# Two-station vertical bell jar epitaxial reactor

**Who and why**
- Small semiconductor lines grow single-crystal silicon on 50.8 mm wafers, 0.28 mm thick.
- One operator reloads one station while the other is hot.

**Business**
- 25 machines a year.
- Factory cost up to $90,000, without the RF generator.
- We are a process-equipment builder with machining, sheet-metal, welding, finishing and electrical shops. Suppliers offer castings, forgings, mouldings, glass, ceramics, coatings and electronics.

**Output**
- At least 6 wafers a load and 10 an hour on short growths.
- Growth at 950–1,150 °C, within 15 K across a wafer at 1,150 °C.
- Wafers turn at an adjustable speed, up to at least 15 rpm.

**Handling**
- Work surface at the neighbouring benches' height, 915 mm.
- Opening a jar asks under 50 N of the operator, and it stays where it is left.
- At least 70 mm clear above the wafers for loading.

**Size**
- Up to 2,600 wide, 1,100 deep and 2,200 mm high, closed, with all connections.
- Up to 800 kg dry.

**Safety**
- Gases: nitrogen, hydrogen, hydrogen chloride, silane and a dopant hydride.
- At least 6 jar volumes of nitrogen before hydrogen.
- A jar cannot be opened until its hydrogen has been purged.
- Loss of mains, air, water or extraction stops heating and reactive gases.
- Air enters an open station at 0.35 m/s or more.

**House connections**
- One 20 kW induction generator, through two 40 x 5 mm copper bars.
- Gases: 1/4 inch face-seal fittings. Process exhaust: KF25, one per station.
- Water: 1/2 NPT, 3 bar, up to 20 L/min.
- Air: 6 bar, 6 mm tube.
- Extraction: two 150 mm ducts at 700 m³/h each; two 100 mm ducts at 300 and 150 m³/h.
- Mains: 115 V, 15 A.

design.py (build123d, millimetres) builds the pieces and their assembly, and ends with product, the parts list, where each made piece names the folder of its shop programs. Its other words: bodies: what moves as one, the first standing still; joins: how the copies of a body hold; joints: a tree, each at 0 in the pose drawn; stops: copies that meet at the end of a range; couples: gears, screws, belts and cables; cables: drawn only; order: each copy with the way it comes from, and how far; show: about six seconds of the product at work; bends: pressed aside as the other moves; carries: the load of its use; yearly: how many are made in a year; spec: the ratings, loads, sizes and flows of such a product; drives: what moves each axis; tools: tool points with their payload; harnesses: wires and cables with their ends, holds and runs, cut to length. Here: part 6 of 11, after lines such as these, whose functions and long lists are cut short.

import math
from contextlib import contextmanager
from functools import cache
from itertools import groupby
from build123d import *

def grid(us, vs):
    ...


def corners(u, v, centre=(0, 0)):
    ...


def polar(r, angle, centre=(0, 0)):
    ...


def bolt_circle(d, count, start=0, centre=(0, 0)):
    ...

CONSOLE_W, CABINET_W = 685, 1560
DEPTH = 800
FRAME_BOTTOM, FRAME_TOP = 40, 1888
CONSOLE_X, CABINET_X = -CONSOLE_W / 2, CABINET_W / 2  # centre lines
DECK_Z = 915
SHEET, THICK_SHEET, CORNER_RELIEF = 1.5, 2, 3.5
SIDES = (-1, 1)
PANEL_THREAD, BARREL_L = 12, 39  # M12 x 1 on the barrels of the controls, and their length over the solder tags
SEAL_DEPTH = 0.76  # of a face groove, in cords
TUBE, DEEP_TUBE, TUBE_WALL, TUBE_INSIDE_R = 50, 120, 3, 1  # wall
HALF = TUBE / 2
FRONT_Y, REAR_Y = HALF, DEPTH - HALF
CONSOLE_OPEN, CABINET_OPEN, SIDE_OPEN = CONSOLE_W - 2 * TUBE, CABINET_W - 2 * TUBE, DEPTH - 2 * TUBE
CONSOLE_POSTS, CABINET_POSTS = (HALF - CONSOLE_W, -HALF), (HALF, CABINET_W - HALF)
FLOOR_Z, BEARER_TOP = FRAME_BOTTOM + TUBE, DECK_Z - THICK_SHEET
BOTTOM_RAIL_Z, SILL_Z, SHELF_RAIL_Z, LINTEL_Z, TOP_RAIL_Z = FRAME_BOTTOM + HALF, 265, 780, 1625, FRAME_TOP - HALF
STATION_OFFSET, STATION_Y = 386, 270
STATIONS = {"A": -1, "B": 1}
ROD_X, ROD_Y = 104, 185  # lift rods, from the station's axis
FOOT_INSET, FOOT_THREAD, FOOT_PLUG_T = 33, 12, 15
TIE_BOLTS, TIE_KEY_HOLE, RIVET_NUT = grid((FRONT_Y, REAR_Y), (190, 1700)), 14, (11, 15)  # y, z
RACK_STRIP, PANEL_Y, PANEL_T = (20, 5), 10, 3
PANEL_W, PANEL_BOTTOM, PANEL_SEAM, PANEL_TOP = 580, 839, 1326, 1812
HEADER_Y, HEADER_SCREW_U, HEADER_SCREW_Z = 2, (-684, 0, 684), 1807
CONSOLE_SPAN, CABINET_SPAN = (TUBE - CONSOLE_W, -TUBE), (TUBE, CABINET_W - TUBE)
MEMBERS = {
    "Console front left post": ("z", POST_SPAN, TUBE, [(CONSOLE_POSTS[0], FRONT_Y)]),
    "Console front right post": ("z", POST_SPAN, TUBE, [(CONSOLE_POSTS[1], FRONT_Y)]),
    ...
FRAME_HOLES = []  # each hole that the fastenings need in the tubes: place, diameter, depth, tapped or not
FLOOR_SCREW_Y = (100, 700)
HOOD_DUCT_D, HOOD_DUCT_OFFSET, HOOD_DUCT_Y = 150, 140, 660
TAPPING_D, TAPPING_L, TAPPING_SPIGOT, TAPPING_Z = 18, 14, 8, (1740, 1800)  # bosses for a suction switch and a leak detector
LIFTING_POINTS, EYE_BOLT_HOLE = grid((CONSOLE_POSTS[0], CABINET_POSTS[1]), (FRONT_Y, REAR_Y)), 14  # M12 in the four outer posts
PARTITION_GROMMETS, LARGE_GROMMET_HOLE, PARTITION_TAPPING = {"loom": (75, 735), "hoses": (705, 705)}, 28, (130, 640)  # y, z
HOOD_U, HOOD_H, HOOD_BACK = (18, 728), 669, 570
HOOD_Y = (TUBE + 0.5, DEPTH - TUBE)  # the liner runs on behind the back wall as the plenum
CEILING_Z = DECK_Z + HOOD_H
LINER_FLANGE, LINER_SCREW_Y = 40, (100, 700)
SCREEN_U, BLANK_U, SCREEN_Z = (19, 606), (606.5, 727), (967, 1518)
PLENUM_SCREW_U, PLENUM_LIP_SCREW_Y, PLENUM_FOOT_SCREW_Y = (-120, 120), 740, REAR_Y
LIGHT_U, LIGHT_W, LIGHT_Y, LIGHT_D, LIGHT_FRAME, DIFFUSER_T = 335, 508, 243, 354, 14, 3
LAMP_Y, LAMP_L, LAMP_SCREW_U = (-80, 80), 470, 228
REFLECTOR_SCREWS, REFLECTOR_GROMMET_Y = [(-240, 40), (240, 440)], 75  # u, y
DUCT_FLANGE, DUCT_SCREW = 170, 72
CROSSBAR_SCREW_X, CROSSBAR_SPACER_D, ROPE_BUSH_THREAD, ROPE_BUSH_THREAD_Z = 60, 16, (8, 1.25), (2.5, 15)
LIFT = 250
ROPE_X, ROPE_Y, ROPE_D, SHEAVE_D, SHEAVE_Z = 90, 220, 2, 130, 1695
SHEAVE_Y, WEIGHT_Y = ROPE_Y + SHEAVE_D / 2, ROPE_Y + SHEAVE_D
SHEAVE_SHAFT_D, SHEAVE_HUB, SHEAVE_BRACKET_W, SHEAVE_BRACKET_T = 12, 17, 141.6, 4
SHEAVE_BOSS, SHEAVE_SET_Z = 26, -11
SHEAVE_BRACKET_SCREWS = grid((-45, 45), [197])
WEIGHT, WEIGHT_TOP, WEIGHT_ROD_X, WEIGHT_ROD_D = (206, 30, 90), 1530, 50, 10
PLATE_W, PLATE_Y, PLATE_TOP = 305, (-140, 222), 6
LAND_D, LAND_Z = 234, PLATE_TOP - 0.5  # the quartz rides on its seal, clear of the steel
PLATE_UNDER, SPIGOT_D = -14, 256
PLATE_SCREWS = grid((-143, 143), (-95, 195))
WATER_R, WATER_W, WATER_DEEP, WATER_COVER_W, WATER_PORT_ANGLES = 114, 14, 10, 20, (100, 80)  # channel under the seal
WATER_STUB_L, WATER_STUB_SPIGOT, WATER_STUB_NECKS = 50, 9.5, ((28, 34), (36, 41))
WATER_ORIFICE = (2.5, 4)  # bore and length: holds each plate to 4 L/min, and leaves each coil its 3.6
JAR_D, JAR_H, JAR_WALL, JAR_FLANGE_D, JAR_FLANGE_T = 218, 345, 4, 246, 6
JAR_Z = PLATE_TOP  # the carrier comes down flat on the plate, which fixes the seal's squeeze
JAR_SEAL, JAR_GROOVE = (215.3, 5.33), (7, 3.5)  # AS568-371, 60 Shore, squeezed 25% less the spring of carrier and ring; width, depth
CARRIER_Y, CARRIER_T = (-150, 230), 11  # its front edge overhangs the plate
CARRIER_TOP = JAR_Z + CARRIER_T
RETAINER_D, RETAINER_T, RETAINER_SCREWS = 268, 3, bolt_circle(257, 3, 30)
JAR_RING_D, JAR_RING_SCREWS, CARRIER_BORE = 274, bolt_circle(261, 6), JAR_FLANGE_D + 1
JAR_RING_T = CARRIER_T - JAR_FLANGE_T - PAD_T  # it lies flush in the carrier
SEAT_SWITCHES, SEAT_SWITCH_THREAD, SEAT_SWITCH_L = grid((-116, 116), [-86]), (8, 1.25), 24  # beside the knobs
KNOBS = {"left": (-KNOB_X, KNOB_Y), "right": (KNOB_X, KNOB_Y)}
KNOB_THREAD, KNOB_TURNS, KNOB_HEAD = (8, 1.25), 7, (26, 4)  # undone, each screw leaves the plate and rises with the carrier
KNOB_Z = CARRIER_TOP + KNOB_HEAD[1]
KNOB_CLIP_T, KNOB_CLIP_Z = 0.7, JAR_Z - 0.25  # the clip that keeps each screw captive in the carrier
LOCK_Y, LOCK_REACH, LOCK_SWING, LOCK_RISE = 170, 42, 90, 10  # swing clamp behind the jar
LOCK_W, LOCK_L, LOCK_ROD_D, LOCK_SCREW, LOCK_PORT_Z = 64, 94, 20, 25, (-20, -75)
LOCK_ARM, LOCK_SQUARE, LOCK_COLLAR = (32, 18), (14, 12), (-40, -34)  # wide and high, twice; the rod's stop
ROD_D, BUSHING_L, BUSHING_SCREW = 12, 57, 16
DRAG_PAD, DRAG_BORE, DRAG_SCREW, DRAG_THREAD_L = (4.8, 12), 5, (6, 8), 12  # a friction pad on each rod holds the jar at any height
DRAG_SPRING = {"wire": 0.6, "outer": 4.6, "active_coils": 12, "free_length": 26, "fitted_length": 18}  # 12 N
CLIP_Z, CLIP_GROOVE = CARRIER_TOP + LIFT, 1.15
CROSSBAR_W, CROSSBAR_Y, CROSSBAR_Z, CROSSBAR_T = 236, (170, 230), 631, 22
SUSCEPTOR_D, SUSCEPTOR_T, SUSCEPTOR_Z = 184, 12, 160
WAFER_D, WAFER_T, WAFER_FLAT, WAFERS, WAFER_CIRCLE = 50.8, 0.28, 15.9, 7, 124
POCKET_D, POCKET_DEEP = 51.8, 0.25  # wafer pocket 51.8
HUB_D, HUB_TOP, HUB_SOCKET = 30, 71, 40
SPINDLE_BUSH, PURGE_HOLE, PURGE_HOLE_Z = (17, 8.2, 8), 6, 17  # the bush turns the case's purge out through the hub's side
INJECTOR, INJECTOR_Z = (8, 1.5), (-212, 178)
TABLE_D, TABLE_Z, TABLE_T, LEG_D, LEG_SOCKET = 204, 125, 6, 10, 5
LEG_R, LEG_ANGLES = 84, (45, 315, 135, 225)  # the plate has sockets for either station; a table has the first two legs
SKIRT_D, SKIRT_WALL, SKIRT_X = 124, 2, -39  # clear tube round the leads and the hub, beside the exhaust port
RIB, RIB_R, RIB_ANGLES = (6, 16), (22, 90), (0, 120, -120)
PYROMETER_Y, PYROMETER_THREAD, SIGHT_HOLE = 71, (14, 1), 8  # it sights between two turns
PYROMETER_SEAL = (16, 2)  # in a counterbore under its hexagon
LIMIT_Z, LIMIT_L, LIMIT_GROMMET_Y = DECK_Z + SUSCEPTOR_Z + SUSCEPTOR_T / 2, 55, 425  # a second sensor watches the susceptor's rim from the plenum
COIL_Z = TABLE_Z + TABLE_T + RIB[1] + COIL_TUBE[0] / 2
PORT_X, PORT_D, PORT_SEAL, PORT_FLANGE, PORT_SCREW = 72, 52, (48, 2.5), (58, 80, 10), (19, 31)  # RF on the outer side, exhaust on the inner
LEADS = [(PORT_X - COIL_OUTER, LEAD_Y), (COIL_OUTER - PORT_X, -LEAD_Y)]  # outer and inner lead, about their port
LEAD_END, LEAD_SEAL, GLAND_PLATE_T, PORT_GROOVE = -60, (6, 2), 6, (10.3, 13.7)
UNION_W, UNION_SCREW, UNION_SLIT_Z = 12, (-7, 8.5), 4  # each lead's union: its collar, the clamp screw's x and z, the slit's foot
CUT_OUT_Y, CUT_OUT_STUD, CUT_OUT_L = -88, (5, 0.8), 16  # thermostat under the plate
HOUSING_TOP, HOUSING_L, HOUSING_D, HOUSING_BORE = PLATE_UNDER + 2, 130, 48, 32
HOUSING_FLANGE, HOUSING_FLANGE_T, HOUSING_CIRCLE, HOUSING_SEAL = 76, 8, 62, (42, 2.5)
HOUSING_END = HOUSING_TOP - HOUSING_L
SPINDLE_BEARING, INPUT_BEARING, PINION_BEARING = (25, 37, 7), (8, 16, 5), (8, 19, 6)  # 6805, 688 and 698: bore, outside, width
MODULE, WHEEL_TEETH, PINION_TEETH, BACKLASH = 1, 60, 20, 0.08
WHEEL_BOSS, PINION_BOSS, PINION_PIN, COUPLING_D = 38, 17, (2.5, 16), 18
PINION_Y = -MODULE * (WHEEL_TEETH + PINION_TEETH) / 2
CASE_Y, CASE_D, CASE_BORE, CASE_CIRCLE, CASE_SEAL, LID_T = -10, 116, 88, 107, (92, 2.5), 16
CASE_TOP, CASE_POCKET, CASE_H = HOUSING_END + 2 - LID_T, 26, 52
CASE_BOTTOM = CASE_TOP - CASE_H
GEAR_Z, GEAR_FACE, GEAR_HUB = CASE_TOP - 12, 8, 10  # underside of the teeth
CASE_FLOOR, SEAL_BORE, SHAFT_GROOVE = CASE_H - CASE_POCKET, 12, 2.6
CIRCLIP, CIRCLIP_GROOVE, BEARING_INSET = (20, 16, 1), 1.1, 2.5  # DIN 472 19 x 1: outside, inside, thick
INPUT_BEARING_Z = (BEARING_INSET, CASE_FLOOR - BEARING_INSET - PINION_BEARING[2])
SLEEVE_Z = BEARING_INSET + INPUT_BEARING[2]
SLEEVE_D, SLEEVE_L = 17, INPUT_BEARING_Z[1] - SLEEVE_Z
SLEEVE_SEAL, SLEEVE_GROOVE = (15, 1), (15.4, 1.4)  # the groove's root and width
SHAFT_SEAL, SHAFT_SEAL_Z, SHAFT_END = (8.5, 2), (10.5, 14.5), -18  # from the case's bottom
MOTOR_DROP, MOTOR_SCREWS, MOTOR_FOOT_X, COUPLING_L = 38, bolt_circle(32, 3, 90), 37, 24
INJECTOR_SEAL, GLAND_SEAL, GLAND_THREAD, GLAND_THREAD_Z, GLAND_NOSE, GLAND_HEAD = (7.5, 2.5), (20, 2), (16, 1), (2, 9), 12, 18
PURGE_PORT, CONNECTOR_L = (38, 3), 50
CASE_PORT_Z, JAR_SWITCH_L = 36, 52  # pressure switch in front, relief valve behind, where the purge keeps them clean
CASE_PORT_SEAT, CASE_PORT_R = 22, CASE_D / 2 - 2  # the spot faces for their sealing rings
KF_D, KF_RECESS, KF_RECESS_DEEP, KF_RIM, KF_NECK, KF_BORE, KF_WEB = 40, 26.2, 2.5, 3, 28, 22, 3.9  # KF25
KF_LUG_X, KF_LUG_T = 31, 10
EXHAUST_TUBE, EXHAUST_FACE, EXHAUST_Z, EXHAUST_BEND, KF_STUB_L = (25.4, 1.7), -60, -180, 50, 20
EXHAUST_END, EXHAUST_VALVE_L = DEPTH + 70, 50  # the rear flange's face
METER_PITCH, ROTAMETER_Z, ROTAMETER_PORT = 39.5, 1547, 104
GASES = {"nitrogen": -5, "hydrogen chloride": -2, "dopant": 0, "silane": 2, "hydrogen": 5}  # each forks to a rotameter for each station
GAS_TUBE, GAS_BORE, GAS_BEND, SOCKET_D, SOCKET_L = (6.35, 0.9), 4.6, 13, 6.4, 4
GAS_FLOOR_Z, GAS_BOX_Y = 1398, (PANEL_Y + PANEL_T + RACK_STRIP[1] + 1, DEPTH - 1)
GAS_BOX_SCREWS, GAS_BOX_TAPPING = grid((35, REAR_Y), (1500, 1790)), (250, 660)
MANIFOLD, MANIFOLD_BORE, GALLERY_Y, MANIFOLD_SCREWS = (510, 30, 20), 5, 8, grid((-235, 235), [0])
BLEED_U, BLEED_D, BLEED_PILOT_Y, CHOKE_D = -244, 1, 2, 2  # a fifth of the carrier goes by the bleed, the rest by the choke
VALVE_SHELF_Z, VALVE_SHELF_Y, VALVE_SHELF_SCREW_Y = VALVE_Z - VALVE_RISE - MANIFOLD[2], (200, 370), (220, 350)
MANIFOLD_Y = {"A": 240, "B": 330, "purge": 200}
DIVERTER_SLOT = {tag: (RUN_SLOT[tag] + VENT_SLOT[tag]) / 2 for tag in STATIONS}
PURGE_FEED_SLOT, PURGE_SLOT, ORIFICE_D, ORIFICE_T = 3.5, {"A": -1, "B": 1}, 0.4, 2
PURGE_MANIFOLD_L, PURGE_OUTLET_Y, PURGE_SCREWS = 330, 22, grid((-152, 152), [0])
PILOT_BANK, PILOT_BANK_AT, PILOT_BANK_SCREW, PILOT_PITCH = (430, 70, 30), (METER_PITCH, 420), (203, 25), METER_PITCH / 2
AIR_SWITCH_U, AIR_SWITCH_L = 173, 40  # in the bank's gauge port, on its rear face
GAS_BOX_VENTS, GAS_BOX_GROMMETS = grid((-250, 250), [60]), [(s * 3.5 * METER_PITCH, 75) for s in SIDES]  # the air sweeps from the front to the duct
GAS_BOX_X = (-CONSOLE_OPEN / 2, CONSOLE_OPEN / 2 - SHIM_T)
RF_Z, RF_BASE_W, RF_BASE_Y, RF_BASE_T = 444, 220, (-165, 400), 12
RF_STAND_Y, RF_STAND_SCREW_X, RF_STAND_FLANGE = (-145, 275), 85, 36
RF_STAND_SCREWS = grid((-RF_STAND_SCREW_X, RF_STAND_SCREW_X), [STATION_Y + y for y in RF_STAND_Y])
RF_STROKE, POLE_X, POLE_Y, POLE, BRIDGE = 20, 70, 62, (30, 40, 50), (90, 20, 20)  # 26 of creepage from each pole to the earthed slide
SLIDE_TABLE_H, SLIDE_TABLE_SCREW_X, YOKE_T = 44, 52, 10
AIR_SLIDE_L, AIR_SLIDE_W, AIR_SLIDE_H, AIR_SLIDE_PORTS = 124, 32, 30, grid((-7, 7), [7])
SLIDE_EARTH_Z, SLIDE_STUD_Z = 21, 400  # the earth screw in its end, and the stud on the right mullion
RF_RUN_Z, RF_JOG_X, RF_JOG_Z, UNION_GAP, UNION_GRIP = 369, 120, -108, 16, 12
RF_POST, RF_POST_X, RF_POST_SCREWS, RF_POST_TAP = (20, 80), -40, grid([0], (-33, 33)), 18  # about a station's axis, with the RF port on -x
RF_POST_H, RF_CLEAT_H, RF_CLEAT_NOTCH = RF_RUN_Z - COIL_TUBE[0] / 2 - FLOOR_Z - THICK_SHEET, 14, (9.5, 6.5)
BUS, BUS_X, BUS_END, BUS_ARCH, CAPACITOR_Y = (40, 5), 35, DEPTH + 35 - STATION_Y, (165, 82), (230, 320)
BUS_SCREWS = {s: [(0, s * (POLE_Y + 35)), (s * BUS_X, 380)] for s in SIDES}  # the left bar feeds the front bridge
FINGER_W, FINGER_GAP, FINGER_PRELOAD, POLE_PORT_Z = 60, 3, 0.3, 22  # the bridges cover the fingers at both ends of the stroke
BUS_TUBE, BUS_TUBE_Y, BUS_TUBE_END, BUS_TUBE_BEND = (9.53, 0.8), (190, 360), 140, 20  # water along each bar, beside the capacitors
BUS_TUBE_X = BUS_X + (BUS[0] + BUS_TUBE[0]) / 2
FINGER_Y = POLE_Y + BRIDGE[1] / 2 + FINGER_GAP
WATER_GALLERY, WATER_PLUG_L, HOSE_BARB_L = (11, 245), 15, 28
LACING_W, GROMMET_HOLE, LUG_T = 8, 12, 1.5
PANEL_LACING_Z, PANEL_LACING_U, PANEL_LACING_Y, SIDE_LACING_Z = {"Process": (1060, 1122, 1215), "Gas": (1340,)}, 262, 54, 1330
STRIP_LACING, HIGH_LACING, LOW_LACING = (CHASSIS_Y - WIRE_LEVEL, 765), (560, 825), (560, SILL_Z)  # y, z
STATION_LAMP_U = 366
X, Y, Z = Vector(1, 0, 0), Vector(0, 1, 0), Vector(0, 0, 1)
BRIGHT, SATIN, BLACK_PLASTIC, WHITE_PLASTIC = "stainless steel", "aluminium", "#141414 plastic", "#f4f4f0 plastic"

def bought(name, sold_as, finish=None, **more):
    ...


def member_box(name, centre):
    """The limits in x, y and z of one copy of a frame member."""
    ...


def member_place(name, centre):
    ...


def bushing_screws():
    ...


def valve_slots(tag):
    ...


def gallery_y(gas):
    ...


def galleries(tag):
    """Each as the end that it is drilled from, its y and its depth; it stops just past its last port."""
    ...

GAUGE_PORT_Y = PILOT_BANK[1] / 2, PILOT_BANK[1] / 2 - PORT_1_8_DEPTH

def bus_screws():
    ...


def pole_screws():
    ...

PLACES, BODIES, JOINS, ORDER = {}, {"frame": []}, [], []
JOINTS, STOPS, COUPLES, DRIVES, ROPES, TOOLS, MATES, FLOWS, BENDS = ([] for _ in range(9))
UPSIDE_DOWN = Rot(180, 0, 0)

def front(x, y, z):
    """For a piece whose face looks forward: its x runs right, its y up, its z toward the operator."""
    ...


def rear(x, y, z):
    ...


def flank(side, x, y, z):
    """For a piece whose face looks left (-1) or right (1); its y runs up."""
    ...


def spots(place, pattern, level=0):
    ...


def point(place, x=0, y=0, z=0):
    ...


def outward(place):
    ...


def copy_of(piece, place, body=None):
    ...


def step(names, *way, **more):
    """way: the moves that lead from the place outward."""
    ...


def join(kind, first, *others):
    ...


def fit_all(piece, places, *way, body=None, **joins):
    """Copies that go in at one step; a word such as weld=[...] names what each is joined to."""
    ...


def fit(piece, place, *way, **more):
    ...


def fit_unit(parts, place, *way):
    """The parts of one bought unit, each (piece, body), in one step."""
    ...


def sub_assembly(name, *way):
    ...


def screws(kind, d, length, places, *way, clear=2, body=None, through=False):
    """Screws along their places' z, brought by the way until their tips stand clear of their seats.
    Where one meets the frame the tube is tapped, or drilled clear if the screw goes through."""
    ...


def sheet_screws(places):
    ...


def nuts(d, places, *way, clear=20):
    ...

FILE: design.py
def o_rings(size, places, *way, **more):
    piece = f"O-ring {size[0]}x{size[1]}"
    bought(piece, f"ORING {size[0]}x{size[1]}", material="rubber FKM")
    return fit_all(piece, places, *way, **more)


def joint(name, kind, at, axis, on="frame", **more):
    """A joint, and the body of the same name that it moves."""
    JOINTS.append({"name": name, "type": kind, "on": on, "moves": name, "at": list(at), "axis": list(axis), **more})


def stop(name, at, *between):
    STOPS.append({"joint": name, "at": at, "between": list(between)})


def flow(medium, bar, inlet, outlet, bore):
    FLOWS.append({"of": medium, "bar": bar, "in": inlet, "out": outlet, "bore": bore})


# ---- Frames: MIG welded in a jig and painted as one
def weld_frame(x_from, x_to):
    """Sets up the members between two x, each against those that are there, and welds where they meet."""
    def meet(a, b):
        laps = sorted(min(p[1], q[1]) - max(p[0], q[0]) for p, q in zip(a, b))
        return laps[0] == 0 and laps[1] > 10

    waiting = [(name, centre) for name, member in MEMBERS.items() for centre in member[3] if x_from < member_place(name, centre).position.X < x_to]
    there = {}
    while waiting:
        name, centre = next(m for m in waiting if not there or any(meet(member_box(*m), box) for box in there.values()))
        waiting.remove((name, centre))
        box, place = member_box(name, centre), member_place(name, centre)
        way = [] if not there else [Z * 150] if MEMBERS[name][0] != "z" else [Y * math.copysign(100, place.position.Y - DEPTH / 2)]
        member = fit(name, place, *way, weld=[other for other in there if meet(box, there[other])])
        there[member] = box
        if name.endswith("post"):
            inward = Rot(0, 0, 0 if "left" in name else 180)
            fit("Foot plug", Pos(*centre, FRAME_BOTTOM) * inward, Z * -30, weld=[member])
            if centre in LIFTING_POINTS:
                fit("Lifting plug", Pos(*centre, FRAME_TOP), Z * 30, weld=[member])


def fit_feet(x_from, x_to):
    for at in spots(Pos(), grid((x_from + FOOT_INSET, x_to - FOOT_INSET), (FRONT_Y, REAR_Y))):
        with sub_assembly(f"foot {len(PLACES.get('Foot lock nut', [])) + 1}", Z * -50):
            fit("Levelling foot" if at.position.Y == FRONT_Y else "Anchor foot", at)
            fit("Foot lock nut", at * Pos(0, 0, FRAME_BOTTOM) * UPSIDE_DOWN, Z * 50)


weld_frame(0, CABINET_W)
fit_all("Header tab", spots(front(CABINET_X, HEADER_Y + SHEET, HEADER_SCREW_Z), grid(HEADER_SCREW_U, [0])), Y * -50, weld=["Front top rail-1"])
fit_feet(0, CABINET_W)
partition = flank(1, TUBE, 0, 0)
fit("Partition", partition, X * -80, weld=["Cabinet front left post-1", "Cabinet rear left post-1"])
fit("Cabinet tapping", partition * Pos(*PARTITION_TAPPING, -SHEET) * UPSIDE_DOWN, X * -20, weld=["Partition-1"])
fit_all("Large grommet", spots(partition, PARTITION_GROMMETS.values(), -SHEET / 2), X * 20, snap=["Partition-1"])
fit("Cabinet floor", Pos(CABINET_X, DEPTH / 2, FLOOR_Z), X * 1600)
for x in (*CABINET_POSTS, CABINET_X):
    screws("Button", 5, 10, spots(Pos(0, 0, FLOOR_Z), grid([x], FLOOR_SCREW_Y), THICK_SHEET))

# ---- Deck and hoods: the two liners are spot welded into one, powder coated, and slid in from the side
fit("Deck", Pos(CABINET_X, STATION_Y, DECK_Z), X * 1600)
with sub_assembly("hoods", X * 1600):
    nose = fit("Divider nose", front(CABINET_X, HOOD_Y[0], DECK_Z))
    for s in SIDES:
        liner = fit("Left liner" if s < 0 else "Right liner", Pos(CABINET_X + s * STATION_OFFSET, STATION_Y, DECK_Z), X * 50 * s, weld=[nose])
        wall = fit("Back wall", (rear if s < 0 else front)(CABINET_X + s * sum(SCREEN_U) / 2, HOOD_BACK + SHEET / 2, sum(SCREEN_Z) / 2), Y * 250, weld=[liner])
        fit("Blanking plate", front(CABINET_X + s * sum(BLANK_U) / 2, HOOD_BACK, sum(SCREEN_Z) / 2), Y * -600, weld=[wall])
        screen = front(CABINET_X + s * sum(SCREEN_U) / 2, HOOD_BACK, sum(SCREEN_Z) / 2)
        fit("Exhaust screen", screen if s > 0 else screen * Pos(0, 0, SHEET) * Rot(0, 180, 0), Y * -600, weld=[wall])
    for s, liner in zip(SIDES, ("Left liner-1", "Right liner-1")):
        light = Pos(CABINET_X + s * LIGHT_U, LIGHT_Y, CEILING_Z)
        fit("Diffuser", light, Z * 50, rests=[fit("Light frame", light, Y * -450, weld=[liner])])
for x in CABINET_POSTS:
    screws("Button", 5, 10, spots(Pos(0, 0, DECK_Z), grid([x], LINER_SCREW_Y), SHEET))
fit_all("Grommet", spots(Pos(CABINET_X, STATION_Y, DECK_Z), grid((-STATION_OFFSET, STATION_OFFSET), [LIMIT_GROMMET_Y]), -THICK_SHEET / 2), Z * 20, snap=["Deck-1"])
fit_all("Cable bush", [rear(CABINET_X + s * STATION_LAMP_U, TUBE, LINTEL_Z) for s in SIDES], Y * 10)

for tag, s in STATIONS.items():
    station = Pos(CABINET_X + s * STATION_OFFSET, STATION_Y, 0)
    # The heat limit switch and the counterweight go into the plenum from behind, and the weight's guides down through the ceiling
    sensor = front(CABINET_X + s * STATION_OFFSET, HOOD_BACK, LIMIT_Z)
    fit("Heat limit switch", sensor, Y * 260)
    nuts(PANEL_THREAD, [sensor * Pos(0, 0, SHEET)], clear=600)
    with sub_assembly(f"counterweight {tag}", Y * 220):
        fit("Counterweight", station * Pos(0, WEIGHT_Y, WEIGHT_TOP), body=f"weight {tag}")
        fit_all("Rope terminal", spots(station, grid((-ROPE_X, ROPE_X), [WEIGHT_Y]), WEIGHT_TOP), Z * 15, body=f"weight {tag}")
    guides = spots(station, grid((-WEIGHT_ROD_X, WEIGHT_ROD_X), [WEIGHT_Y]), DECK_Z)
    fit_all("Weight guide", guides, Z * 1000)
    nuts(6, [at * Pos(0, 0, -THICK_SHEET) * UPSIDE_DOWN for at in guides])
    with sub_assembly(f"sheave set {tag}", Z * 300):
        bracket = fit("Sheave bracket", station * Pos(0, SHEAVE_Y, LINTEL_Z + HALF))
        for k in SIDES:
            fit("Sheave bush", station * flank(k, k * SHEAVE_BRACKET_W / 2, SHEAVE_Y, SHEAVE_Z), X * 20 * k, press=[bracket])
        fit("Sheave shaft", station * flank(1, 0, SHEAVE_Y, SHEAVE_Z), X * 200, body=f"sheaves {tag}")
        for k in SIDES:
            sheave = station * flank(k, k * ROPE_X, SHEAVE_Y, SHEAVE_Z)
            fit("Sheave", sheave, X * 40 * k, body=f"sheaves {tag}")
            screws("Set", 4, 8, [sheave * rear(0, SHEAVE_BOSS / 2, SHEAVE_SET_Z)], body=f"sheaves {tag}")
    screws("Cap", 5, 12, spots(station, SHEAVE_BRACKET_SCREWS, LINTEL_Z + HALF + SHEAVE_BRACKET_T))

    plenum = Pos(CABINET_X + s * sum(HOOD_U) / 2, 0, DECK_Z)
    fit("Plenum back", plenum, Y * 80)
    screws("Button", 5, 10, spots(plenum, grid(PLENUM_SCREW_U, [PLENUM_FOOT_SCREW_Y]), BEARER_TOP - DECK_Z + SHEET))
    sheet_screws(spots(plenum, grid(PLENUM_SCREW_U, [PLENUM_LIP_SCREW_Y]), HOOD_H + SHEET))
    duct = Pos(CABINET_X + s * HOOD_DUCT_OFFSET, HOOD_DUCT_Y, CEILING_Z + SHEET)
    with sub_assembly(f"duct {tag}", Z * 400):
        flange = fit("Duct flange", duct)
        tappings = [front(duct.position.X, HOOD_DUCT_Y - HOOD_DUCT_D / 2, z) for z in TAPPING_Z]
        fit_all("Duct tapping", tappings, Y * -10, weld=[fit("Hood duct", duct * Pos(0, 0, SHEET), Z * 20, weld=[flange])])
    sheet_screws(spots(duct, corners(DUCT_SCREW, DUCT_SCREW), SHEET))
    for piece, tapping in zip(("Suction switch", "Duct detector"), tappings):
        fit(piece, tapping * Pos(0, 0, TAPPING_L), Y * -60)
    reflector = Pos(CABINET_X + s * LIGHT_U, LIGHT_Y, LINTEL_Z + HALF)
    with sub_assembly(f"light {tag}", Z * 100, Y * -500):
        fit("Grommet", reflector * Pos(0, REFLECTOR_GROMMET_Y - LIGHT_Y, THICK_SHEET / 2), Z * 20, snap=[fit("Reflector", reflector)])
        fit_all("Hood lamp", [at * Rot(0, 0, 90 + 90 * s) for at in spots(reflector, grid([0], LAMP_Y))], Z * -30)
        screws("Button", 4, 10, spots(reflector, grid((-LAMP_SCREW_U, LAMP_SCREW_U), LAMP_Y), THICK_SHEET))
    screws("Button", 4, 10, spots(reflector * Pos(0, -LIGHT_Y), REFLECTOR_SCREWS, THICK_SHEET))

# ---- The console's frame is bolted on
for y, z in TIE_BOLTS:
    fit("Rivet nut", flank(-1, 0, y, z), X * -20, press=[f"Cabinet {'front' if y == FRONT_Y else 'rear'} left post-1"])
with sub_assembly("console frame", X * -100):
    weld_frame(-CONSOLE_W, 0)
    for s, post in zip(SIDES, ("Console front left post-1", "Console front right post-1")):
        strip = (rear if s < 0 else front)(CONSOLE_X + s * (CONSOLE_OPEN - RACK_STRIP[0]) / 2, PANEL_Y + PANEL_T + RACK_STRIP[1] / 2, PANEL_BOTTOM)
        fit("Rack strip", strip, Y * -50, weld=[post])
    fit("Head strip", front(CONSOLE_X, PANEL_Y + PANEL_T + RACK_STRIP[1] / 2, FRAME_TOP - TUBE), Y * -50, weld=["Console top rail-1"])
    left_rail = CONSOLE_SPAN[0]
    fit("Side lacing bar", rear(CONSOLE_POSTS[1], TUBE, SIDE_LACING_Z), X * 50, weld=["Console front right post-1", "Console rear right post-1"])
    for at, rail in ((STRIP_LACING, "Shelf rail"), (HIGH_LACING, "Shelf rail"), (LOW_LACING, "Chassis rail")):
        fit("Lacing bar", flank(1, left_rail, *at), Z * 100, weld=[f"{rail}-1", f"{rail}-2"])
    fit_feet(-CONSOLE_W, 0)
for y, z in TIE_BOLTS:  # wall to wall; the key reaches them through the far wall of the console's post
    screws("Cap", 8, 16, [flank(-1, -TUBE_WALL, y, z)], clear=TUBE + 30, through=True)
    FRAME_HOLES.extend((flank(-1, x, y, z), d, TUBE_WALL, False) for x, d in ((-TUBE, TIE_KEY_HOLE), (0, RIVET_NUT[0])))
fit("Console floor", Pos(CONSOLE_X, DEPTH / 2, FLOOR_Z), X * -720)
screws("Button", 5, 10, spots(Pos(0, 0, FLOOR_Z), grid(CONSOLE_POSTS, FLOOR_SCREW_Y), THICK_SHEET))

# ---- Stations
def fit_bearing(kind, place, way, body, housing):
    """Both rings at once; returns the inner one."""
    inner, outer = fit_unit([(f"{kind} bearing inner", body), (f"{kind} bearing outer", None)], place, way)
    join("press", outer, housing)
    return inner

def build_drive(tag, station):
    """Spindle, gears and motor, hung under the base plate."""
    rotor, fast = f"susceptor {tag}", f"pinion {tag}"
    flange_screws, bottom = bolt_circle(HOUSING_CIRCLE, 4, 45), station * Pos(0, 0, CASE_BOTTOM)
    shaft_at = bottom * Pos(0, PINION_Y) * Rot(0, 0, 180 / PINION_TEETH - 90)
    with sub_assembly(f"spindle {tag}", Z * -120):
        housing = fit("Drive housing", station * Pos(0, 0, HOUSING_TOP - HOUSING_L / 2))
        upper = fit_bearing("Spindle", station * Pos(0, 0, HOUSING_TOP - SPINDLE_BEARING[2]), Z * 20, rotor, housing)
        lower = fit_bearing("Spindle", station * Pos(0, 0, HOUSING_END), Z * -20, rotor, housing)
        spindle = fit("Spindle", station * Pos(0, 0, HOUSING_TOP), Z * 200, body=rotor, press=[upper, lower])
        fit("Spindle bush", station * Pos(0, 0, HUB_TOP - HUB_SOCKET - SPINDLE_BUSH[2]), Z * 60, body=rotor, rests=[spindle])
        fit("Drive pin", station * flank(-1, HUB_D / 2, 0, HUB_TOP - HUB_SOCKET + 4), X * 20, body=rotor, press=[spindle])
        o_rings(HOUSING_SEAL, [station * Pos(0, 0, HOUSING_TOP - 0.95)], Z * 100)
        o_rings(HOUSING_SEAL, [station * Pos(0, 0, HOUSING_END + 0.95)], Z * -50)
        fit("Gear case lid", station * Pos(0, 0, CASE_TOP), Z * -50)
        for at in spots(station, flange_screws, HOUSING_END + HOUSING_FLANGE_T):
            screws("Cap", 5, 16, [at])
        wheel = fit("Gear wheel", station * Pos(0, 0, GEAR_Z), Z * -50, body=rotor)
        screws("Set", 4, 6, [station * flank(1, 18, 0, GEAR_Z - GEAR_HUB / 2)], body=rotor)
    for at in spots(station, flange_screws, HOUSING_TOP - HOUSING_FLANGE_T):
        screws("Cap", 5, 16, [at * UPSIDE_DOWN], clear=70)
    with sub_assembly(f"gear case {tag}", Z * -50):
        case = fit("Gear case", bottom)
        lower = fit_bearing("Input", shaft_at * Pos(0, 0, INPUT_BEARING_Z[0]), Z * 60, fast, case)
        with sub_assembly(f"seal sleeve {tag}", Z * 60):
            sleeve_at = shaft_at * Pos(0, 0, SLEEVE_Z + SLEEVE_L / 2)
            fit("Seal sleeve", sleeve_at)
            o_rings(SLEEVE_SEAL, [sleeve_at], Z * 20)
        with sub_assembly(f"input shaft {tag}", Z * 80):
            shaft = fit("Input shaft", shaft_at, body=fast, press=[lower])
            o_rings(SHAFT_SEAL, [shaft_at * Pos(0, 0, SHAFT_SEAL_Z[0])], Z * -40, body=fast)
            o_rings(SHAFT_SEAL, [shaft_at * Pos(0, 0, SHAFT_SEAL_Z[1])], Z * 40, body=fast)
        join("press", shaft, fit_bearing("Pinion", shaft_at * Pos(0, 0, INPUT_BEARING_Z[1]), Z * 40, fast, case))
        fit("Bearing circlip", shaft_at * Pos(0, 0, CASE_FLOOR - BEARING_INSET), Z * 40, snap=[case])
        pinion_at = shaft_at * Pos(0, 0, GEAR_Z - CASE_BOTTOM) * Rot(0, 0, 180)
        pinion = fit("Pinion", pinion_at, Z * 30, body=fast)
        pin_at = pinion_at * flank(1, -PINION_PIN[1] / 2, 0, -GEAR_HUB / 2)
        fit("Pinion pin", pin_at, outward(pin_at) * 22, Z * 40, body=fast, press=[shaft, pinion])
        o_rings(CASE_SEAL, [station * Pos(0, CASE_Y, CASE_TOP - 0.95)], Z * 20)
        o_rings(INJECTOR_SEAL, [bottom * Pos(0, 0, GLAND_NOSE + 1.6)], Z * -30)
        o_rings(GLAND_SEAL, [bottom * Pos(0, 0, SEAL_DEPTH * GLAND_SEAL[1] / 2)], Z * -30)
        gland = fit("Injector gland", bottom, Z * -30)
        fit_all("Line connector", [bottom * Pos(0, 0, -GLAND_HEAD), bottom * Pos(*PURGE_PORT)], Z * -20)
    for at in spots(station, bolt_circle(CASE_CIRCLE, 6, 0, (0, CASE_Y)), CASE_TOP + LID_T):
        screws("Cap", 4, 25, [at])
    motor_at, coupling_at = bottom * Pos(0, PINION_Y, -MOTOR_DROP), shaft_at * Pos(0, 0, SHAFT_END - 0.5)
    with sub_assembly(f"motor {tag}", Z * -100):
        motor = fit_unit([("Gear motor", None), ("Gear motor shaft", fast)], motor_at)
        PLACES["Gear motor shaft"][-1] = shaft_at * Pos(0, 0, -MOTOR_DROP)  # its flat in line with the input shaft's
        fit("Motor bracket", motor_at, Z * 30)
        screws("Button", 4, 10, spots(motor_at, MOTOR_SCREWS, THICK_SHEET))
        fit("Coupling", coupling_at, Z * 40, body=fast)
        screws("Set", 4, 5, [coupling_at * flank(1, 8.5, 0, -COUPLING_L / 4)], body=fast)
    screws("Button", 4, 10, [at * UPSIDE_DOWN for at in spots(bottom, grid((-MOTOR_FOOT_X, MOTOR_FOOT_X), [PINION_Y]), -THICK_SHEET)])
    screws("Set", 4, 5, [coupling_at * flank(1, 8.5, 0, COUPLING_L / 4)], body=fast)
    joint(rotor, "hinge", point(station, z=HOUSING_TOP), Z)
    joint(fast, "hinge", point(shaft_at), Z)
    COUPLES.append({"follows": fast, "drive": rotor, "ratio": -WHEEL_TEETH / PINION_TEETH, "between": [pinion, wheel]})
    DRIVES.append({"joint": rotor, "by": motor, "rated": 2.5, "peak": 3.3, "speed": 120, "brake": False})  # the peak is the board's current limit
    return spindle, gland


def build_base(tag, station, rf_side):
    """Base plate with its cooling, drive, ports and seat switches; rf_side is the station turned so that the RF port lies on -x."""
    plate = fit("Base plate", station)
    cover = fit("Water cover", station * Pos(0, 0, PLATE_UNDER), Z * -20, weld=[plate])  # TIG, before the seal face is finished
    stubs = [at * UPSIDE_DOWN for at in spots(station, [polar(WATER_R, a) for a in WATER_PORT_ANGLES], PLATE_UNDER + THICK_SHEET)]
    fit_all("Water stub", stubs, Z * -20, weld=[cover])
    fit_all("Rod well", spots(station, grid((-ROD_X, ROD_X), [ROD_Y])), Z * -20, weld=[plate])
    flow("water", 3, *(point(at, z=WATER_STUB_L - 2) for at in stubs), bore=WATER_ORIFICE[0] - 0.1)
    rf_port, exhaust_port = spots(rf_side, grid((-PORT_X, PORT_X), [0]), PLATE_UNDER)
    for piece, port in (("RF feedthrough", rf_port), ("Exhaust port", exhaust_port)):
        with sub_assembly(f"{piece} {tag}", Z * -40):
            o_rings(PORT_SEAL, [port * Pos(0, 0, sum(PORT_GROOVE) / 2)], Z * 20, snap=[fit(piece, port)])  # stretched over the plug, into its groove
    screws("Cap", 5, 20, [at * UPSIDE_DOWN for at in spots(exhaust_port, corners(*PORT_SCREW), -PORT_FLANGE[2])])
    fit_all("Seat switch", spots(station, SEAT_SWITCHES), Z * -20)
    fit("Plate cut-out", station * Pos(0, CUT_OUT_Y, PLATE_UNDER), Z * -20)
    return plate, *build_drive(tag, station)


def build_reactor(tag, station, rf_side, plate, spindle, injector_gland):
    """Coil, quartzware, susceptor and wafers."""
    rotor, table_top = f"susceptor {tag}", rf_side * Pos(0, 0, TABLE_Z + TABLE_T)
    with sub_assembly(f"coil table {tag}", Z * 100, Y * -500):  # fused in the flame
        table = fit("Coil table", rf_side * Pos(0, 0, TABLE_Z))
        for leg in fit_all("Table leg", spots(rf_side, [polar(LEG_R, a) for a in LEG_ANGLES[:2]], LAND_Z - LEG_SOCKET), Z * -20, weld=[table]):
            join("rests", leg, plate)
        fit("Table skirt", rf_side * Pos(SKIRT_X, 0, LAND_Z), Z * -20, weld=[table], rests=[plate])
        fit_all("Coil rib", [table_top * Rot(0, 0, a) * Pos(RIB_R[0]) for a in RIB_ANGLES], Z * 20, weld=[table])
    coil = fit("RF coil", rf_side * Pos(0, 0, COIL_Z), Z * 230, Y * -500)
    gland = rf_side * Pos(-PORT_X, 0, PLATE_UNDER - PORT_FLANGE[2])
    o_rings(LEAD_SEAL, spots(gland, LEADS, 1.25), Z * -50)
    fit("Gland plate", gland, Z * -50)
    screws("Cap", 5, 25, [at * UPSIDE_DOWN for at in spots(gland, corners(*PORT_SCREW), -GLAND_PLATE_T)], Y * 600, clear=35)
    unions = spots(rf_side * Pos(-PORT_X), LEADS, LEAD_END)
    fit_all("Lead union", unions, Z * -20, clamp=[coil])
    screws("Cap", 3, UNION_W, [at * front(UNION_SCREW[0], -UNION_W / 2, UNION_SCREW[1]) for at in unions], Z * -60, Y * 600)
    o_rings(PYROMETER_SEAL, [station * Pos(0, PYROMETER_Y, PLATE_UNDER + 0.75)], Z * -20, Y * 30)
    pyrometer = fit_unit([("Pyrometer", None), ("Light pipe", None)], station * Pos(0, PYROMETER_Y, PLATE_UNDER), Z * -230, Y * 600)
    join("glue", *pyrometer)  # potted into the nose by its maker
    fit("Coil cover", table_top, Z * 50, Y * -500, rests=[table])
    stem = fit("Support tube", station * Pos(0, 0, HUB_TOP - HUB_SOCKET), Z * 150, Y * -500, body=rotor, rests=[spindle])
    fit("Injector", station * Pos(0, 0, INJECTOR_Z[0]), Z * 400, Y * -500, rests=[injector_gland])
    disc = fit("Susceptor", station * Pos(0, 0, SUSCEPTOR_Z), Z * 40, Y * -500, body=rotor, rests=[stem])
    pockets = [station * Rot(0, 0, k * 360 / WAFERS) * Pos(0, WAFER_CIRCLE / 2, SUSCEPTOR_Z + SUSCEPTOR_T) for k in range(WAFERS)]
    if tag == "A":
        fit_all("Wafer", [at * Pos(0, 0, -POCKET_DEEP) for at in pockets], Z * 30, body=rotor, rests=[disc])
    TOOLS.append({"on": disc, "at": point(pockets[0]), "payload_kg": 0.01})
    MATES.append([disc, f"wafer pocket {WAFER_D}", point(pockets[0], z=-POCKET_DEEP), list(Z)])


def clamps_open(tag):
    """Each knob is screwed out of the plate."""
    return {**{f"knob {tag} {hand}": KNOB_TURNS * 360 for hand in KNOBS}, f"lock {tag}": LOCK_SWING}


def build_lift(tag, station, plate):
    """The jar in its carrier, the rods that guide it, and the clamps that hold it down."""
    jar, lock = f"jar {tag}", f"lock {tag}"
    rods = grid((-ROD_X, ROD_X), [ROD_Y])
    o_rings(JAR_SEAL, [station * Pos(0, 0, (JAR_Z + LAND_Z - JAR_GROOVE[1]) / 2)], Z * 200, Y * -500, rests=[plate])
    joint(lock, "screw", point(station, 0, LOCK_Y), Z, pitch=LOCK_RISE * 360 / LOCK_SWING, range=[0, LOCK_SWING])
    with sub_assembly(f"carrier {tag}", Z * LIFT, Y * -600):
        carrier = fit("Jar carrier", station * Pos(0, 0, JAR_Z), body=jar)
        fit_all("Ball bushing", [at * UPSIDE_DOWN for at in spots(station, rods, JAR_Z)], Z * -20, body=jar)
        screws("Cap", 4, 16, [at * UPSIDE_DOWN for at in spots(station, bushing_screws(), JAR_Z - 6)], clear=BUSHING_L, body=jar)
        fit_all("Rope terminal", spots(station, grid((-ROPE_X, ROPE_X), [ROPE_Y]), CARRIER_TOP), Z * 15, body=jar)
        fit("Jar retainer", station * Pos(0, 0, JAR_Z - RETAINER_T), Z * -30, body=jar)
        screws("Countersunk", 3, 8, [at * UPSIDE_DOWN for at in spots(station, RETAINER_SCREWS, JAR_Z - RETAINER_T)], body=jar)
        knobs = []
        for hand, axis in zip(KNOBS, spots(station, KNOBS.values())):
            knob = f"knob {tag} {hand}"
            screw = fit("Clamp screw", axis, Z * 30, body=knob)
            fit("Clamp knob", axis * Pos(0, 0, KNOB_Z), Z * 20, body=knob, press=[screw])
            clip = fit("Knob clip", axis * Pos(0, 0, KNOB_CLIP_Z - KNOB_CLIP_T) * Rot(0, 0, 90), Y * -50, body=knob)
            knobs.append((knob, axis, screw, clip))
    hangers = grid((-CROSSBAR_SCREW_X, CROSSBAR_SCREW_X), [ROD_Y])
    fit_all("Crossbar spacer", spots(station, hangers, CROSSBAR_Z + CROSSBAR_T), Z * -50)
    with sub_assembly(f"crossbar {tag}", Z * -30, Y * -600):
        fit("Crossbar", station * Pos(0, ROD_Y, CROSSBAR_Z))
        fit_all("Rope bush", spots(station, grid((-ROPE_X, ROPE_X), [ROPE_Y]), CROSSBAR_Z), Z * -25)
    screws("Cap", 6, 55, [at * UPSIDE_DOWN for at in spots(station, hangers, CROSSBAR_Z + 7)], Y * -600, clear=12)
    guides = fit_all("Lift rod", spots(station, rods), Z * -725, Y * 400)  # up through the wells
    for s in SIDES:
        screws("Set", 5, 8, [station * flank(s, s * (ROD_X + ROD_D / 2 + 8), ROD_Y, CROSSBAR_Z + CROSSBAR_T / 2)])
    clips = [fit("Stop clip", at, X * -20, snap=[rod]) for at, rod in zip(spots(station, rods, CLIP_Z), guides)]
    for s in SIDES:  # the pads drag with 4.7 N, against 1.2 N that the counterweight leaves over
        seat, round_the_jar = station * rear(s * ROD_X, ROD_Y + ROD_D / 2, JAR_Z + CARRIER_T / 2), (X * 120 * s, Y * -600)
        drag = fit("Drag pad", seat, Y * 45, *round_the_jar, body=jar)
        fit("Drag spring", seat * Pos(0, 0, DRAG_PAD[1]), Y * 35, *round_the_jar, body=jar)
        screws("Set", *DRAG_SCREW, [seat * Pos(0, 0, DRAG_PAD[1] + DRAG_SPRING["fitted_length"] + DRAG_SCREW[1])], *round_the_jar, clear=5, body=jar)
    joint(jar, "slide", point(station, 0, ROD_Y, CARRIER_TOP), Z, range=[0, LIFT], holds_by=[drag, guides[-1]], after=clamps_open(tag))
    stop(jar, 0, carrier, plate)
    stop(jar, LIFT, carrier, clips[0])
    for knob, axis, screw, clip in knobs:
        joint(knob, "screw", point(axis, z=PLATE_TOP), Z, on=jar, pitch=KNOB_THREAD[1], range=[0, KNOB_TURNS * 360])
        stop(knob, 0, screw, carrier)
        stop(knob, KNOB_TURNS * 360, clip, carrier)

    over_the_jar = Z * 400, Y * -600
    fit("Bell jar", station * Pos(0, 0, JAR_Z), Z * 200, Y * -600, body=jar)
    fit("Flange pad", station * Pos(0, 0, JAR_Z + JAR_FLANGE_T), *over_the_jar, body=jar)
    fit("Jar ring", station * Pos(0, 0, CARRIER_TOP - JAR_RING_T), *over_the_jar, body=jar)
    screws("Countersunk", 4, 10, spots(station, JAR_RING_SCREWS, CARRIER_TOP), Y * -600, clear=400, body=jar)
    clamp = fit_unit([("Lock cylinder", None), ("Lock rod", lock)], station * Pos(0, LOCK_Y), Z * -100, Y * 450)
    screws("Cap", 6, 100, [at * UPSIDE_DOWN for at in spots(station, corners(LOCK_SCREW, LOCK_SCREW, (0, LOCK_Y)), -LOCK_L)])
    arm = fit("Lock arm", station * Pos(0, LOCK_Y, CARRIER_TOP), *over_the_jar, body=lock)
    screws("Button", 8, 16, [station * Pos(0, LOCK_Y, CARRIER_TOP + LOCK_ARM[1])], Y * -600, clear=400, body=lock)
    stop(lock, 0, arm, carrier)
    stop(lock, LOCK_SWING, *clamp[::-1])
    DRIVES.append({"joint": lock, "by": clamp, "rated": 5.7, "peak": 6.3, "speed": 90, "brake": False})  # 905 N of pull at 5.5 bar, 990 at 6; the seal and the relief's 0.1 bar ask 810

    # Two wire ropes, swaged in place, run over idling sheaves to the counterweight
    weight, sheaves, axle = f"weight {tag}", f"sheaves {tag}", SHEAVE_Z - DECK_Z
    joint(weight, "slide", point(station, 0, WEIGHT_Y, WEIGHT_TOP - DECK_Z), Z, range=[-LIFT, 0])
    joint(sheaves, "hinge", point(station, 0, SHEAVE_Y, axle), X)
    COUPLES.append({"follows": weight, "drive": jar, "ratio": -1, "cable": True})
    for x in (-ROPE_X, ROPE_X):
        wrap = [["frame", point(station, x, *polar(SHEAVE_D / 2, a, (SHEAVE_Y, axle))), [0, *polar(1, a - 90)]] for a in (180, 135, 90, 45, 0)]
        ROPES.append({"d": ROPE_D, "finish": BRIGHT, "through": [[jar, point(station, x, ROPE_Y, CARRIER_TOP + 25), list(Z)], *wrap,
                                                                 [weight, point(station, x, WEIGHT_Y, WEIGHT_TOP - DECK_Z + 25), list(-Z)]]})


def station_places(s):
    """A station, and the same turned so that its RF port lies on -x."""
    station = Pos(CABINET_X + s * STATION_OFFSET, STATION_Y, DECK_Z)
    return station, station * Rot(0, 0, 0 if s < 0 else 180)


for tag, s in STATIONS.items():
    station, rf_side = station_places(s)
    with sub_assembly(f"base {tag}", Z * 380, Y * -600):
        plate, spindle, injector_gland = build_base(tag, station, rf_side)
    screws("Countersunk", 5, 16, spots(station, PLATE_SCREWS, PLATE_TOP), Y * -600, clear=100)
    build_reactor(tag, station, rf_side, plate, spindle, injector_gland)
    build_lift(tag, station, plate)
    fit("Jar switch", station * front(0, CASE_Y - CASE_PORT_R, CASE_BOTTOM + CASE_PORT_Z), Y * -250)
    relief = fit("Relief valve", station * rear(0, CASE_Y + CASE_PORT_R, CASE_BOTTOM + CASE_PORT_Z), Y * 500)
    fit("Relief tube", station, Y * (UNION_GRIP + 2), Z * -130, Y * 450, crimp=[relief])  # nut and ferrule
    outlet = station * Pos(-s * PORT_X, 0, EXHAUST_FACE - KF_WEB / 2)
    fit("Centring ring", outlet, Z * -20)
    with sub_assembly(f"exhaust {tag}", Z * -10, X * -40 * s, Y * 600):
        pipe = fit("Exhaust pipe", outlet * Pos(0, 0, -KF_WEB / 2 - KF_STUB_L))
        upper = fit("Exhaust flange", outlet * Pos(0, 0, -KF_WEB / 2) * UPSIDE_DOWN, Z * 20, weld=[pipe])
        mouth = front(outlet.position.X, EXHAUST_END, DECK_Z + EXHAUST_Z)
        MATES.append([fit("Exhaust valve", mouth, Y * 20, weld=[pipe]), "KF25 flange", point(mouth), list(Y)])
    flow("hydrogen", 0.15, point(station, z=CASE_BOTTOM - GLAND_HEAD), point(mouth, z=5), bore=4)
    halves = [(outlet, [Y * 100, Z * -30, Y * 500]), (outlet * Rot(0, 0, 180), [Y * -100, Z * -100, Y * -250])]
    for at, way in halves:
        fit("Flange clamp", at, *way, clamp=[upper, f"Exhaust port-{len(PLACES['Exhaust port'])}"])
    for at, way in halves:
        screws("Cap", 5, 20, [at * rear(KF_LUG_X, KF_LUG_T, 0)], *way[1:], clear=70)

# ---- RF changeover, standing toward station B
switch = Pos(CABINET_X, STATION_Y, RF_Z)
underside = switch * Pos(0, 0, -RF_BASE_T)
fit_all("Switch stand", spots(Pos(CABINET_X, STATION_Y, FLOOR_Z), grid([0], RF_STAND_Y), THICK_SHEET), Z * 30)
screws("Button", 4, 8, spots(Pos(CABINET_X, 0, FLOOR_Z), RF_STAND_SCREWS, 2 * THICK_SHEET))
with sub_assembly("RF changeover", Z * 30, Y * 700):
    fit("Switch base", switch)
    pole_places = [switch * Rot(0, 0, angle) * Pos(POLE_X, v) for angle in (180, 0) for v in (-POLE_Y, POLE_Y)]
    poles = fit_all("Pole block", pole_places, Z * 20)  # each pair is set against the bridges before its screws are tightened
    for port in (at * flank(1, POLE[0] / 2, 0, POLE_PORT_Z) for at in pole_places):
        fit("Hose barb", port, outward(port) * 20)
    fit_all("Pole connector", pole_places, Z * -40)
    table = switch * Pos(RF_STROKE / 2)
    air_slide = [copy_of("Air slide", switch), copy_of("Air slide table", table, "changeover")]
    step(air_slide, Z * 80)
    screws("Cap", 5, 20, [at * UPSIDE_DOWN for at in spots(underside, pole_screws() + grid((-SLIDE_TABLE_SCREW_X, SLIDE_TABLE_SCREW_X), [0]))])
    screws("Button", 4, 8, [switch * flank(1, AIR_SLIDE_L / 2 + LUG_T, 0, SLIDE_EARTH_Z)])
    fit("Bridge yoke", table * Pos(0, 0, SLIDE_TABLE_H), Z * 50, body="changeover")
    bridges = [fit("Contact bridge", table * Pos(0, s * POLE_Y, SLIDE_TABLE_H), Y * 50 * s, body="changeover") for s in SIDES]
    screws("Cap", 4, 16, spots(table, grid((-12, 12), (-POLE_Y, 0, POLE_Y)), SLIDE_TABLE_H + YOKE_T), body="changeover")
    for s, piece, bridge in ((1, "Rear bus bar", bridges[1]), (-1, "Front bus bar", bridges[0])):
        with sub_assembly(piece.lower(), Z * 60):
            strip = switch * (rear if s < 0 else front)(0, s * FINGER_Y, SLIDE_TABLE_H - BRIDGE[2] / 2)
            bar = fit(piece, switch)
            BENDS.append([fit("Finger strip", strip, Y * -10 * s, solder=[bar]), bridge])
            tube = fit("Bus tube", switch * Pos(s * BUS_TUBE_X, sum(BUS_TUBE_Y) / 2, BUS_TUBE[0] / 2) * Rot(0, 0, 90 - 90 * s), X * 20 * s, solder=[bar])
            fit_all("Tube barb", [switch * flank(s, s * BUS_TUBE_END, y, BUS_TUBE[0] / 2) for y in BUS_TUBE_Y], X * 20 * s, solder=[tube])
    fit_all("Tank capacitor", spots(switch, grid([0], CAPACITOR_Y), BUS[1]), Z * 20)
    fit_all("Flanged screw", [at * UPSIDE_DOWN for at in spots(underside, bus_screws())], Z * -27)
    nuts(6, spots(switch, BUS_SCREWS[-1] + BUS_SCREWS[1], BUS[1]), X * 80, clear=10)
stand_screws = grid((-RF_STAND_SCREW_X, RF_STAND_SCREW_X), RF_STAND_Y)
screws("Cap", 5, 12, [at * UPSIDE_DOWN for at in spots(underside, stand_screws, -THICK_SHEET)])
for s, lead, number in ((-1, "Inner", 2), (-1, "Outer", 1), (1, "Outer", 3), (1, "Inner", 4)):
    fit(f"{lead} RF line", station_places(s)[1], Z * -28, X * 60 * s, Y * 600, crimp=[f"Lead union-{number}", f"Pole connector-{number}"])  # nut and ferrule
for s in SIDES:
    foot = station_places(s)[1] * Pos(RF_POST_X, 0, FLOOR_Z + THICK_SHEET - DECK_Z)
    fit("RF post", foot, X * 110 * s, Z * 30, Y * 600)
    screws("Button", 5, 16, [at * UPSIDE_DOWN for at in spots(foot, RF_POST_SCREWS, -THICK_SHEET)])
    fit("RF cleat", foot * Pos(0, 0, RF_POST_H), Z * 20, Y * 600)
    screws("Cap", 5, 25, spots(foot, RF_POST_SCREWS, RF_POST_H + RF_CLEAT_H))
for barbs in (PLACES["Hose barb"][:2], PLACES["Hose barb"][2:]):
    flow("water", 3, *(point(at, z=HOSE_BARB_L - 2) for at in barbs), bore=4)
joint("changeover", "slide", point(table, z=SLIDE_TABLE_H / 2), X, range=[-RF_STROKE, 0])
stop("changeover", 0, bridges[0], poles[2])
stop("changeover", -RF_STROKE, bridges[0], poles[1])
DRIVES.append({"joint": "changeover", "by": air_slide, "rated": 200, "peak": 225, "speed": 80, "brake": False})  # on the rod's side; 5 of the stroke are left at each pair of poles


# ---- Gas panel: built up from above, while the console's roof is off
def slot_at(slot, y, z):
    return Pos(CONSOLE_X + slot * METER_PITCH, y, z)


def plug_galleries(place, tag, length, bar):
    for s, y, _ in galleries(tag):
        fit("Weld plug", place * flank(s, s * (length / 2 - SOCKET_L), y, MANIFOLD[2] / 2), X * 10 * s, weld=[bar])


def build_manifold(tag):
    """Welds the valves to a manifold and screws it to the shelf. Without air, nitrogen flows to the jar and all else is shut. Returns the valves by slot."""
    place = slot_at(0, MANIFOLD_Y[tag], VALVE_SHELF_Z)
    inlets = [("Fail-open valve" if gas == "nitrogen" else "Gas valve", slot, gallery_y(gas)) for gas, slot in zip(GASES, valve_slots(tag))]
    with sub_assembly(f"manifold {tag}", Z * 150):
        bar = fit(f"Manifold {tag}", place)
        plug_galleries(place, tag, MANIFOLD[0], bar)
        fit("Weld plug", place * front(BLEED_U, SOCKET_L - MANIFOLD[1] / 2, MANIFOLD[2] / 2), Y * -10, weld=[bar])
        valves = {slot: fit(piece, place * Pos(slot * METER_PITCH, y, MANIFOLD[2]), Z * 140, weld=[bar]) for piece, slot, y in (("Diverter valve", DIVERTER_SLOT[tag], 0), *inlets)}
    screws("Button", 4, 8, [at * UPSIDE_DOWN for at in spots(place, MANIFOLD_SCREWS, -THICK_SHEET)])
    return valves


def meter_port(slot, z):
    return front(CONSOLE_X + slot * METER_PITCH, PANEL_Y, z)


gas_box, VALVES, GAUGE_LINES, REAR_ENDS = slot_at(0, 0, GAS_FLOOR_Z), {}, {}, []
with sub_assembly("gas box", Y * 800):
    tapping = gas_box * Pos(*GAS_BOX_TAPPING, -SHEET) * UPSIDE_DOWN
    fit("Duct tapping", tapping, Z * -10, weld=[fit("Gas box", gas_box)])
    fit("Suction switch", tapping * Pos(0, 0, TAPPING_L), Z * -20)
    fit("Pilot valve bank", gas_box * Pos(*PILOT_BANK_AT, -SHEET), Z * -20)
    fit("Air switch", PLACES["Pilot valve bank"][0] * rear(AIR_SWITCH_U, GAUGE_PORT_Y[0], -PILOT_BANK[2] / 2), Y * 20)
    fit_all("Grommet", spots(gas_box, GAS_BOX_GROMMETS, -SHEET / 2), Z * 20, snap=["Gas box-1"])
    screws("Button", 4, 10, spots(gas_box, corners(*PILOT_BANK_SCREW, PILOT_BANK_AT)))
    purge_at = slot_at(0, MANIFOLD_Y["purge"], GAS_FLOOR_Z)
    with sub_assembly("purge manifold", Z * 150):  # each gear case takes the gas that its own jar does
        purge_bar = fit("Purge manifold", purge_at)
        plug_galleries(purge_at, "purge", PURGE_MANIFOLD_L, purge_bar)
        VALVES["purge"] = {slot: fit("Purge valve", purge_at * Pos(slot * METER_PITCH, 0, MANIFOLD[2]), Z * 120, weld=[purge_bar]) for slot in PURGE_SLOT.values()}
    screws("Button", 4, 8, [at * UPSIDE_DOWN for at in spots(purge_at, PURGE_SCREWS, -SHEET)])
fit_all("Shim", [flank(1, CONSOLE_X + GAS_BOX_X[1], y, z) for y, z in GAS_BOX_SCREWS], Y * 800)

for s, wall in zip(SIDES, GAS_BOX_X):
    screws("Button", 5, 10, [flank(-s, CONSOLE_X + wall - s * SHEET, y, z) for y, z in GAS_BOX_SCREWS])
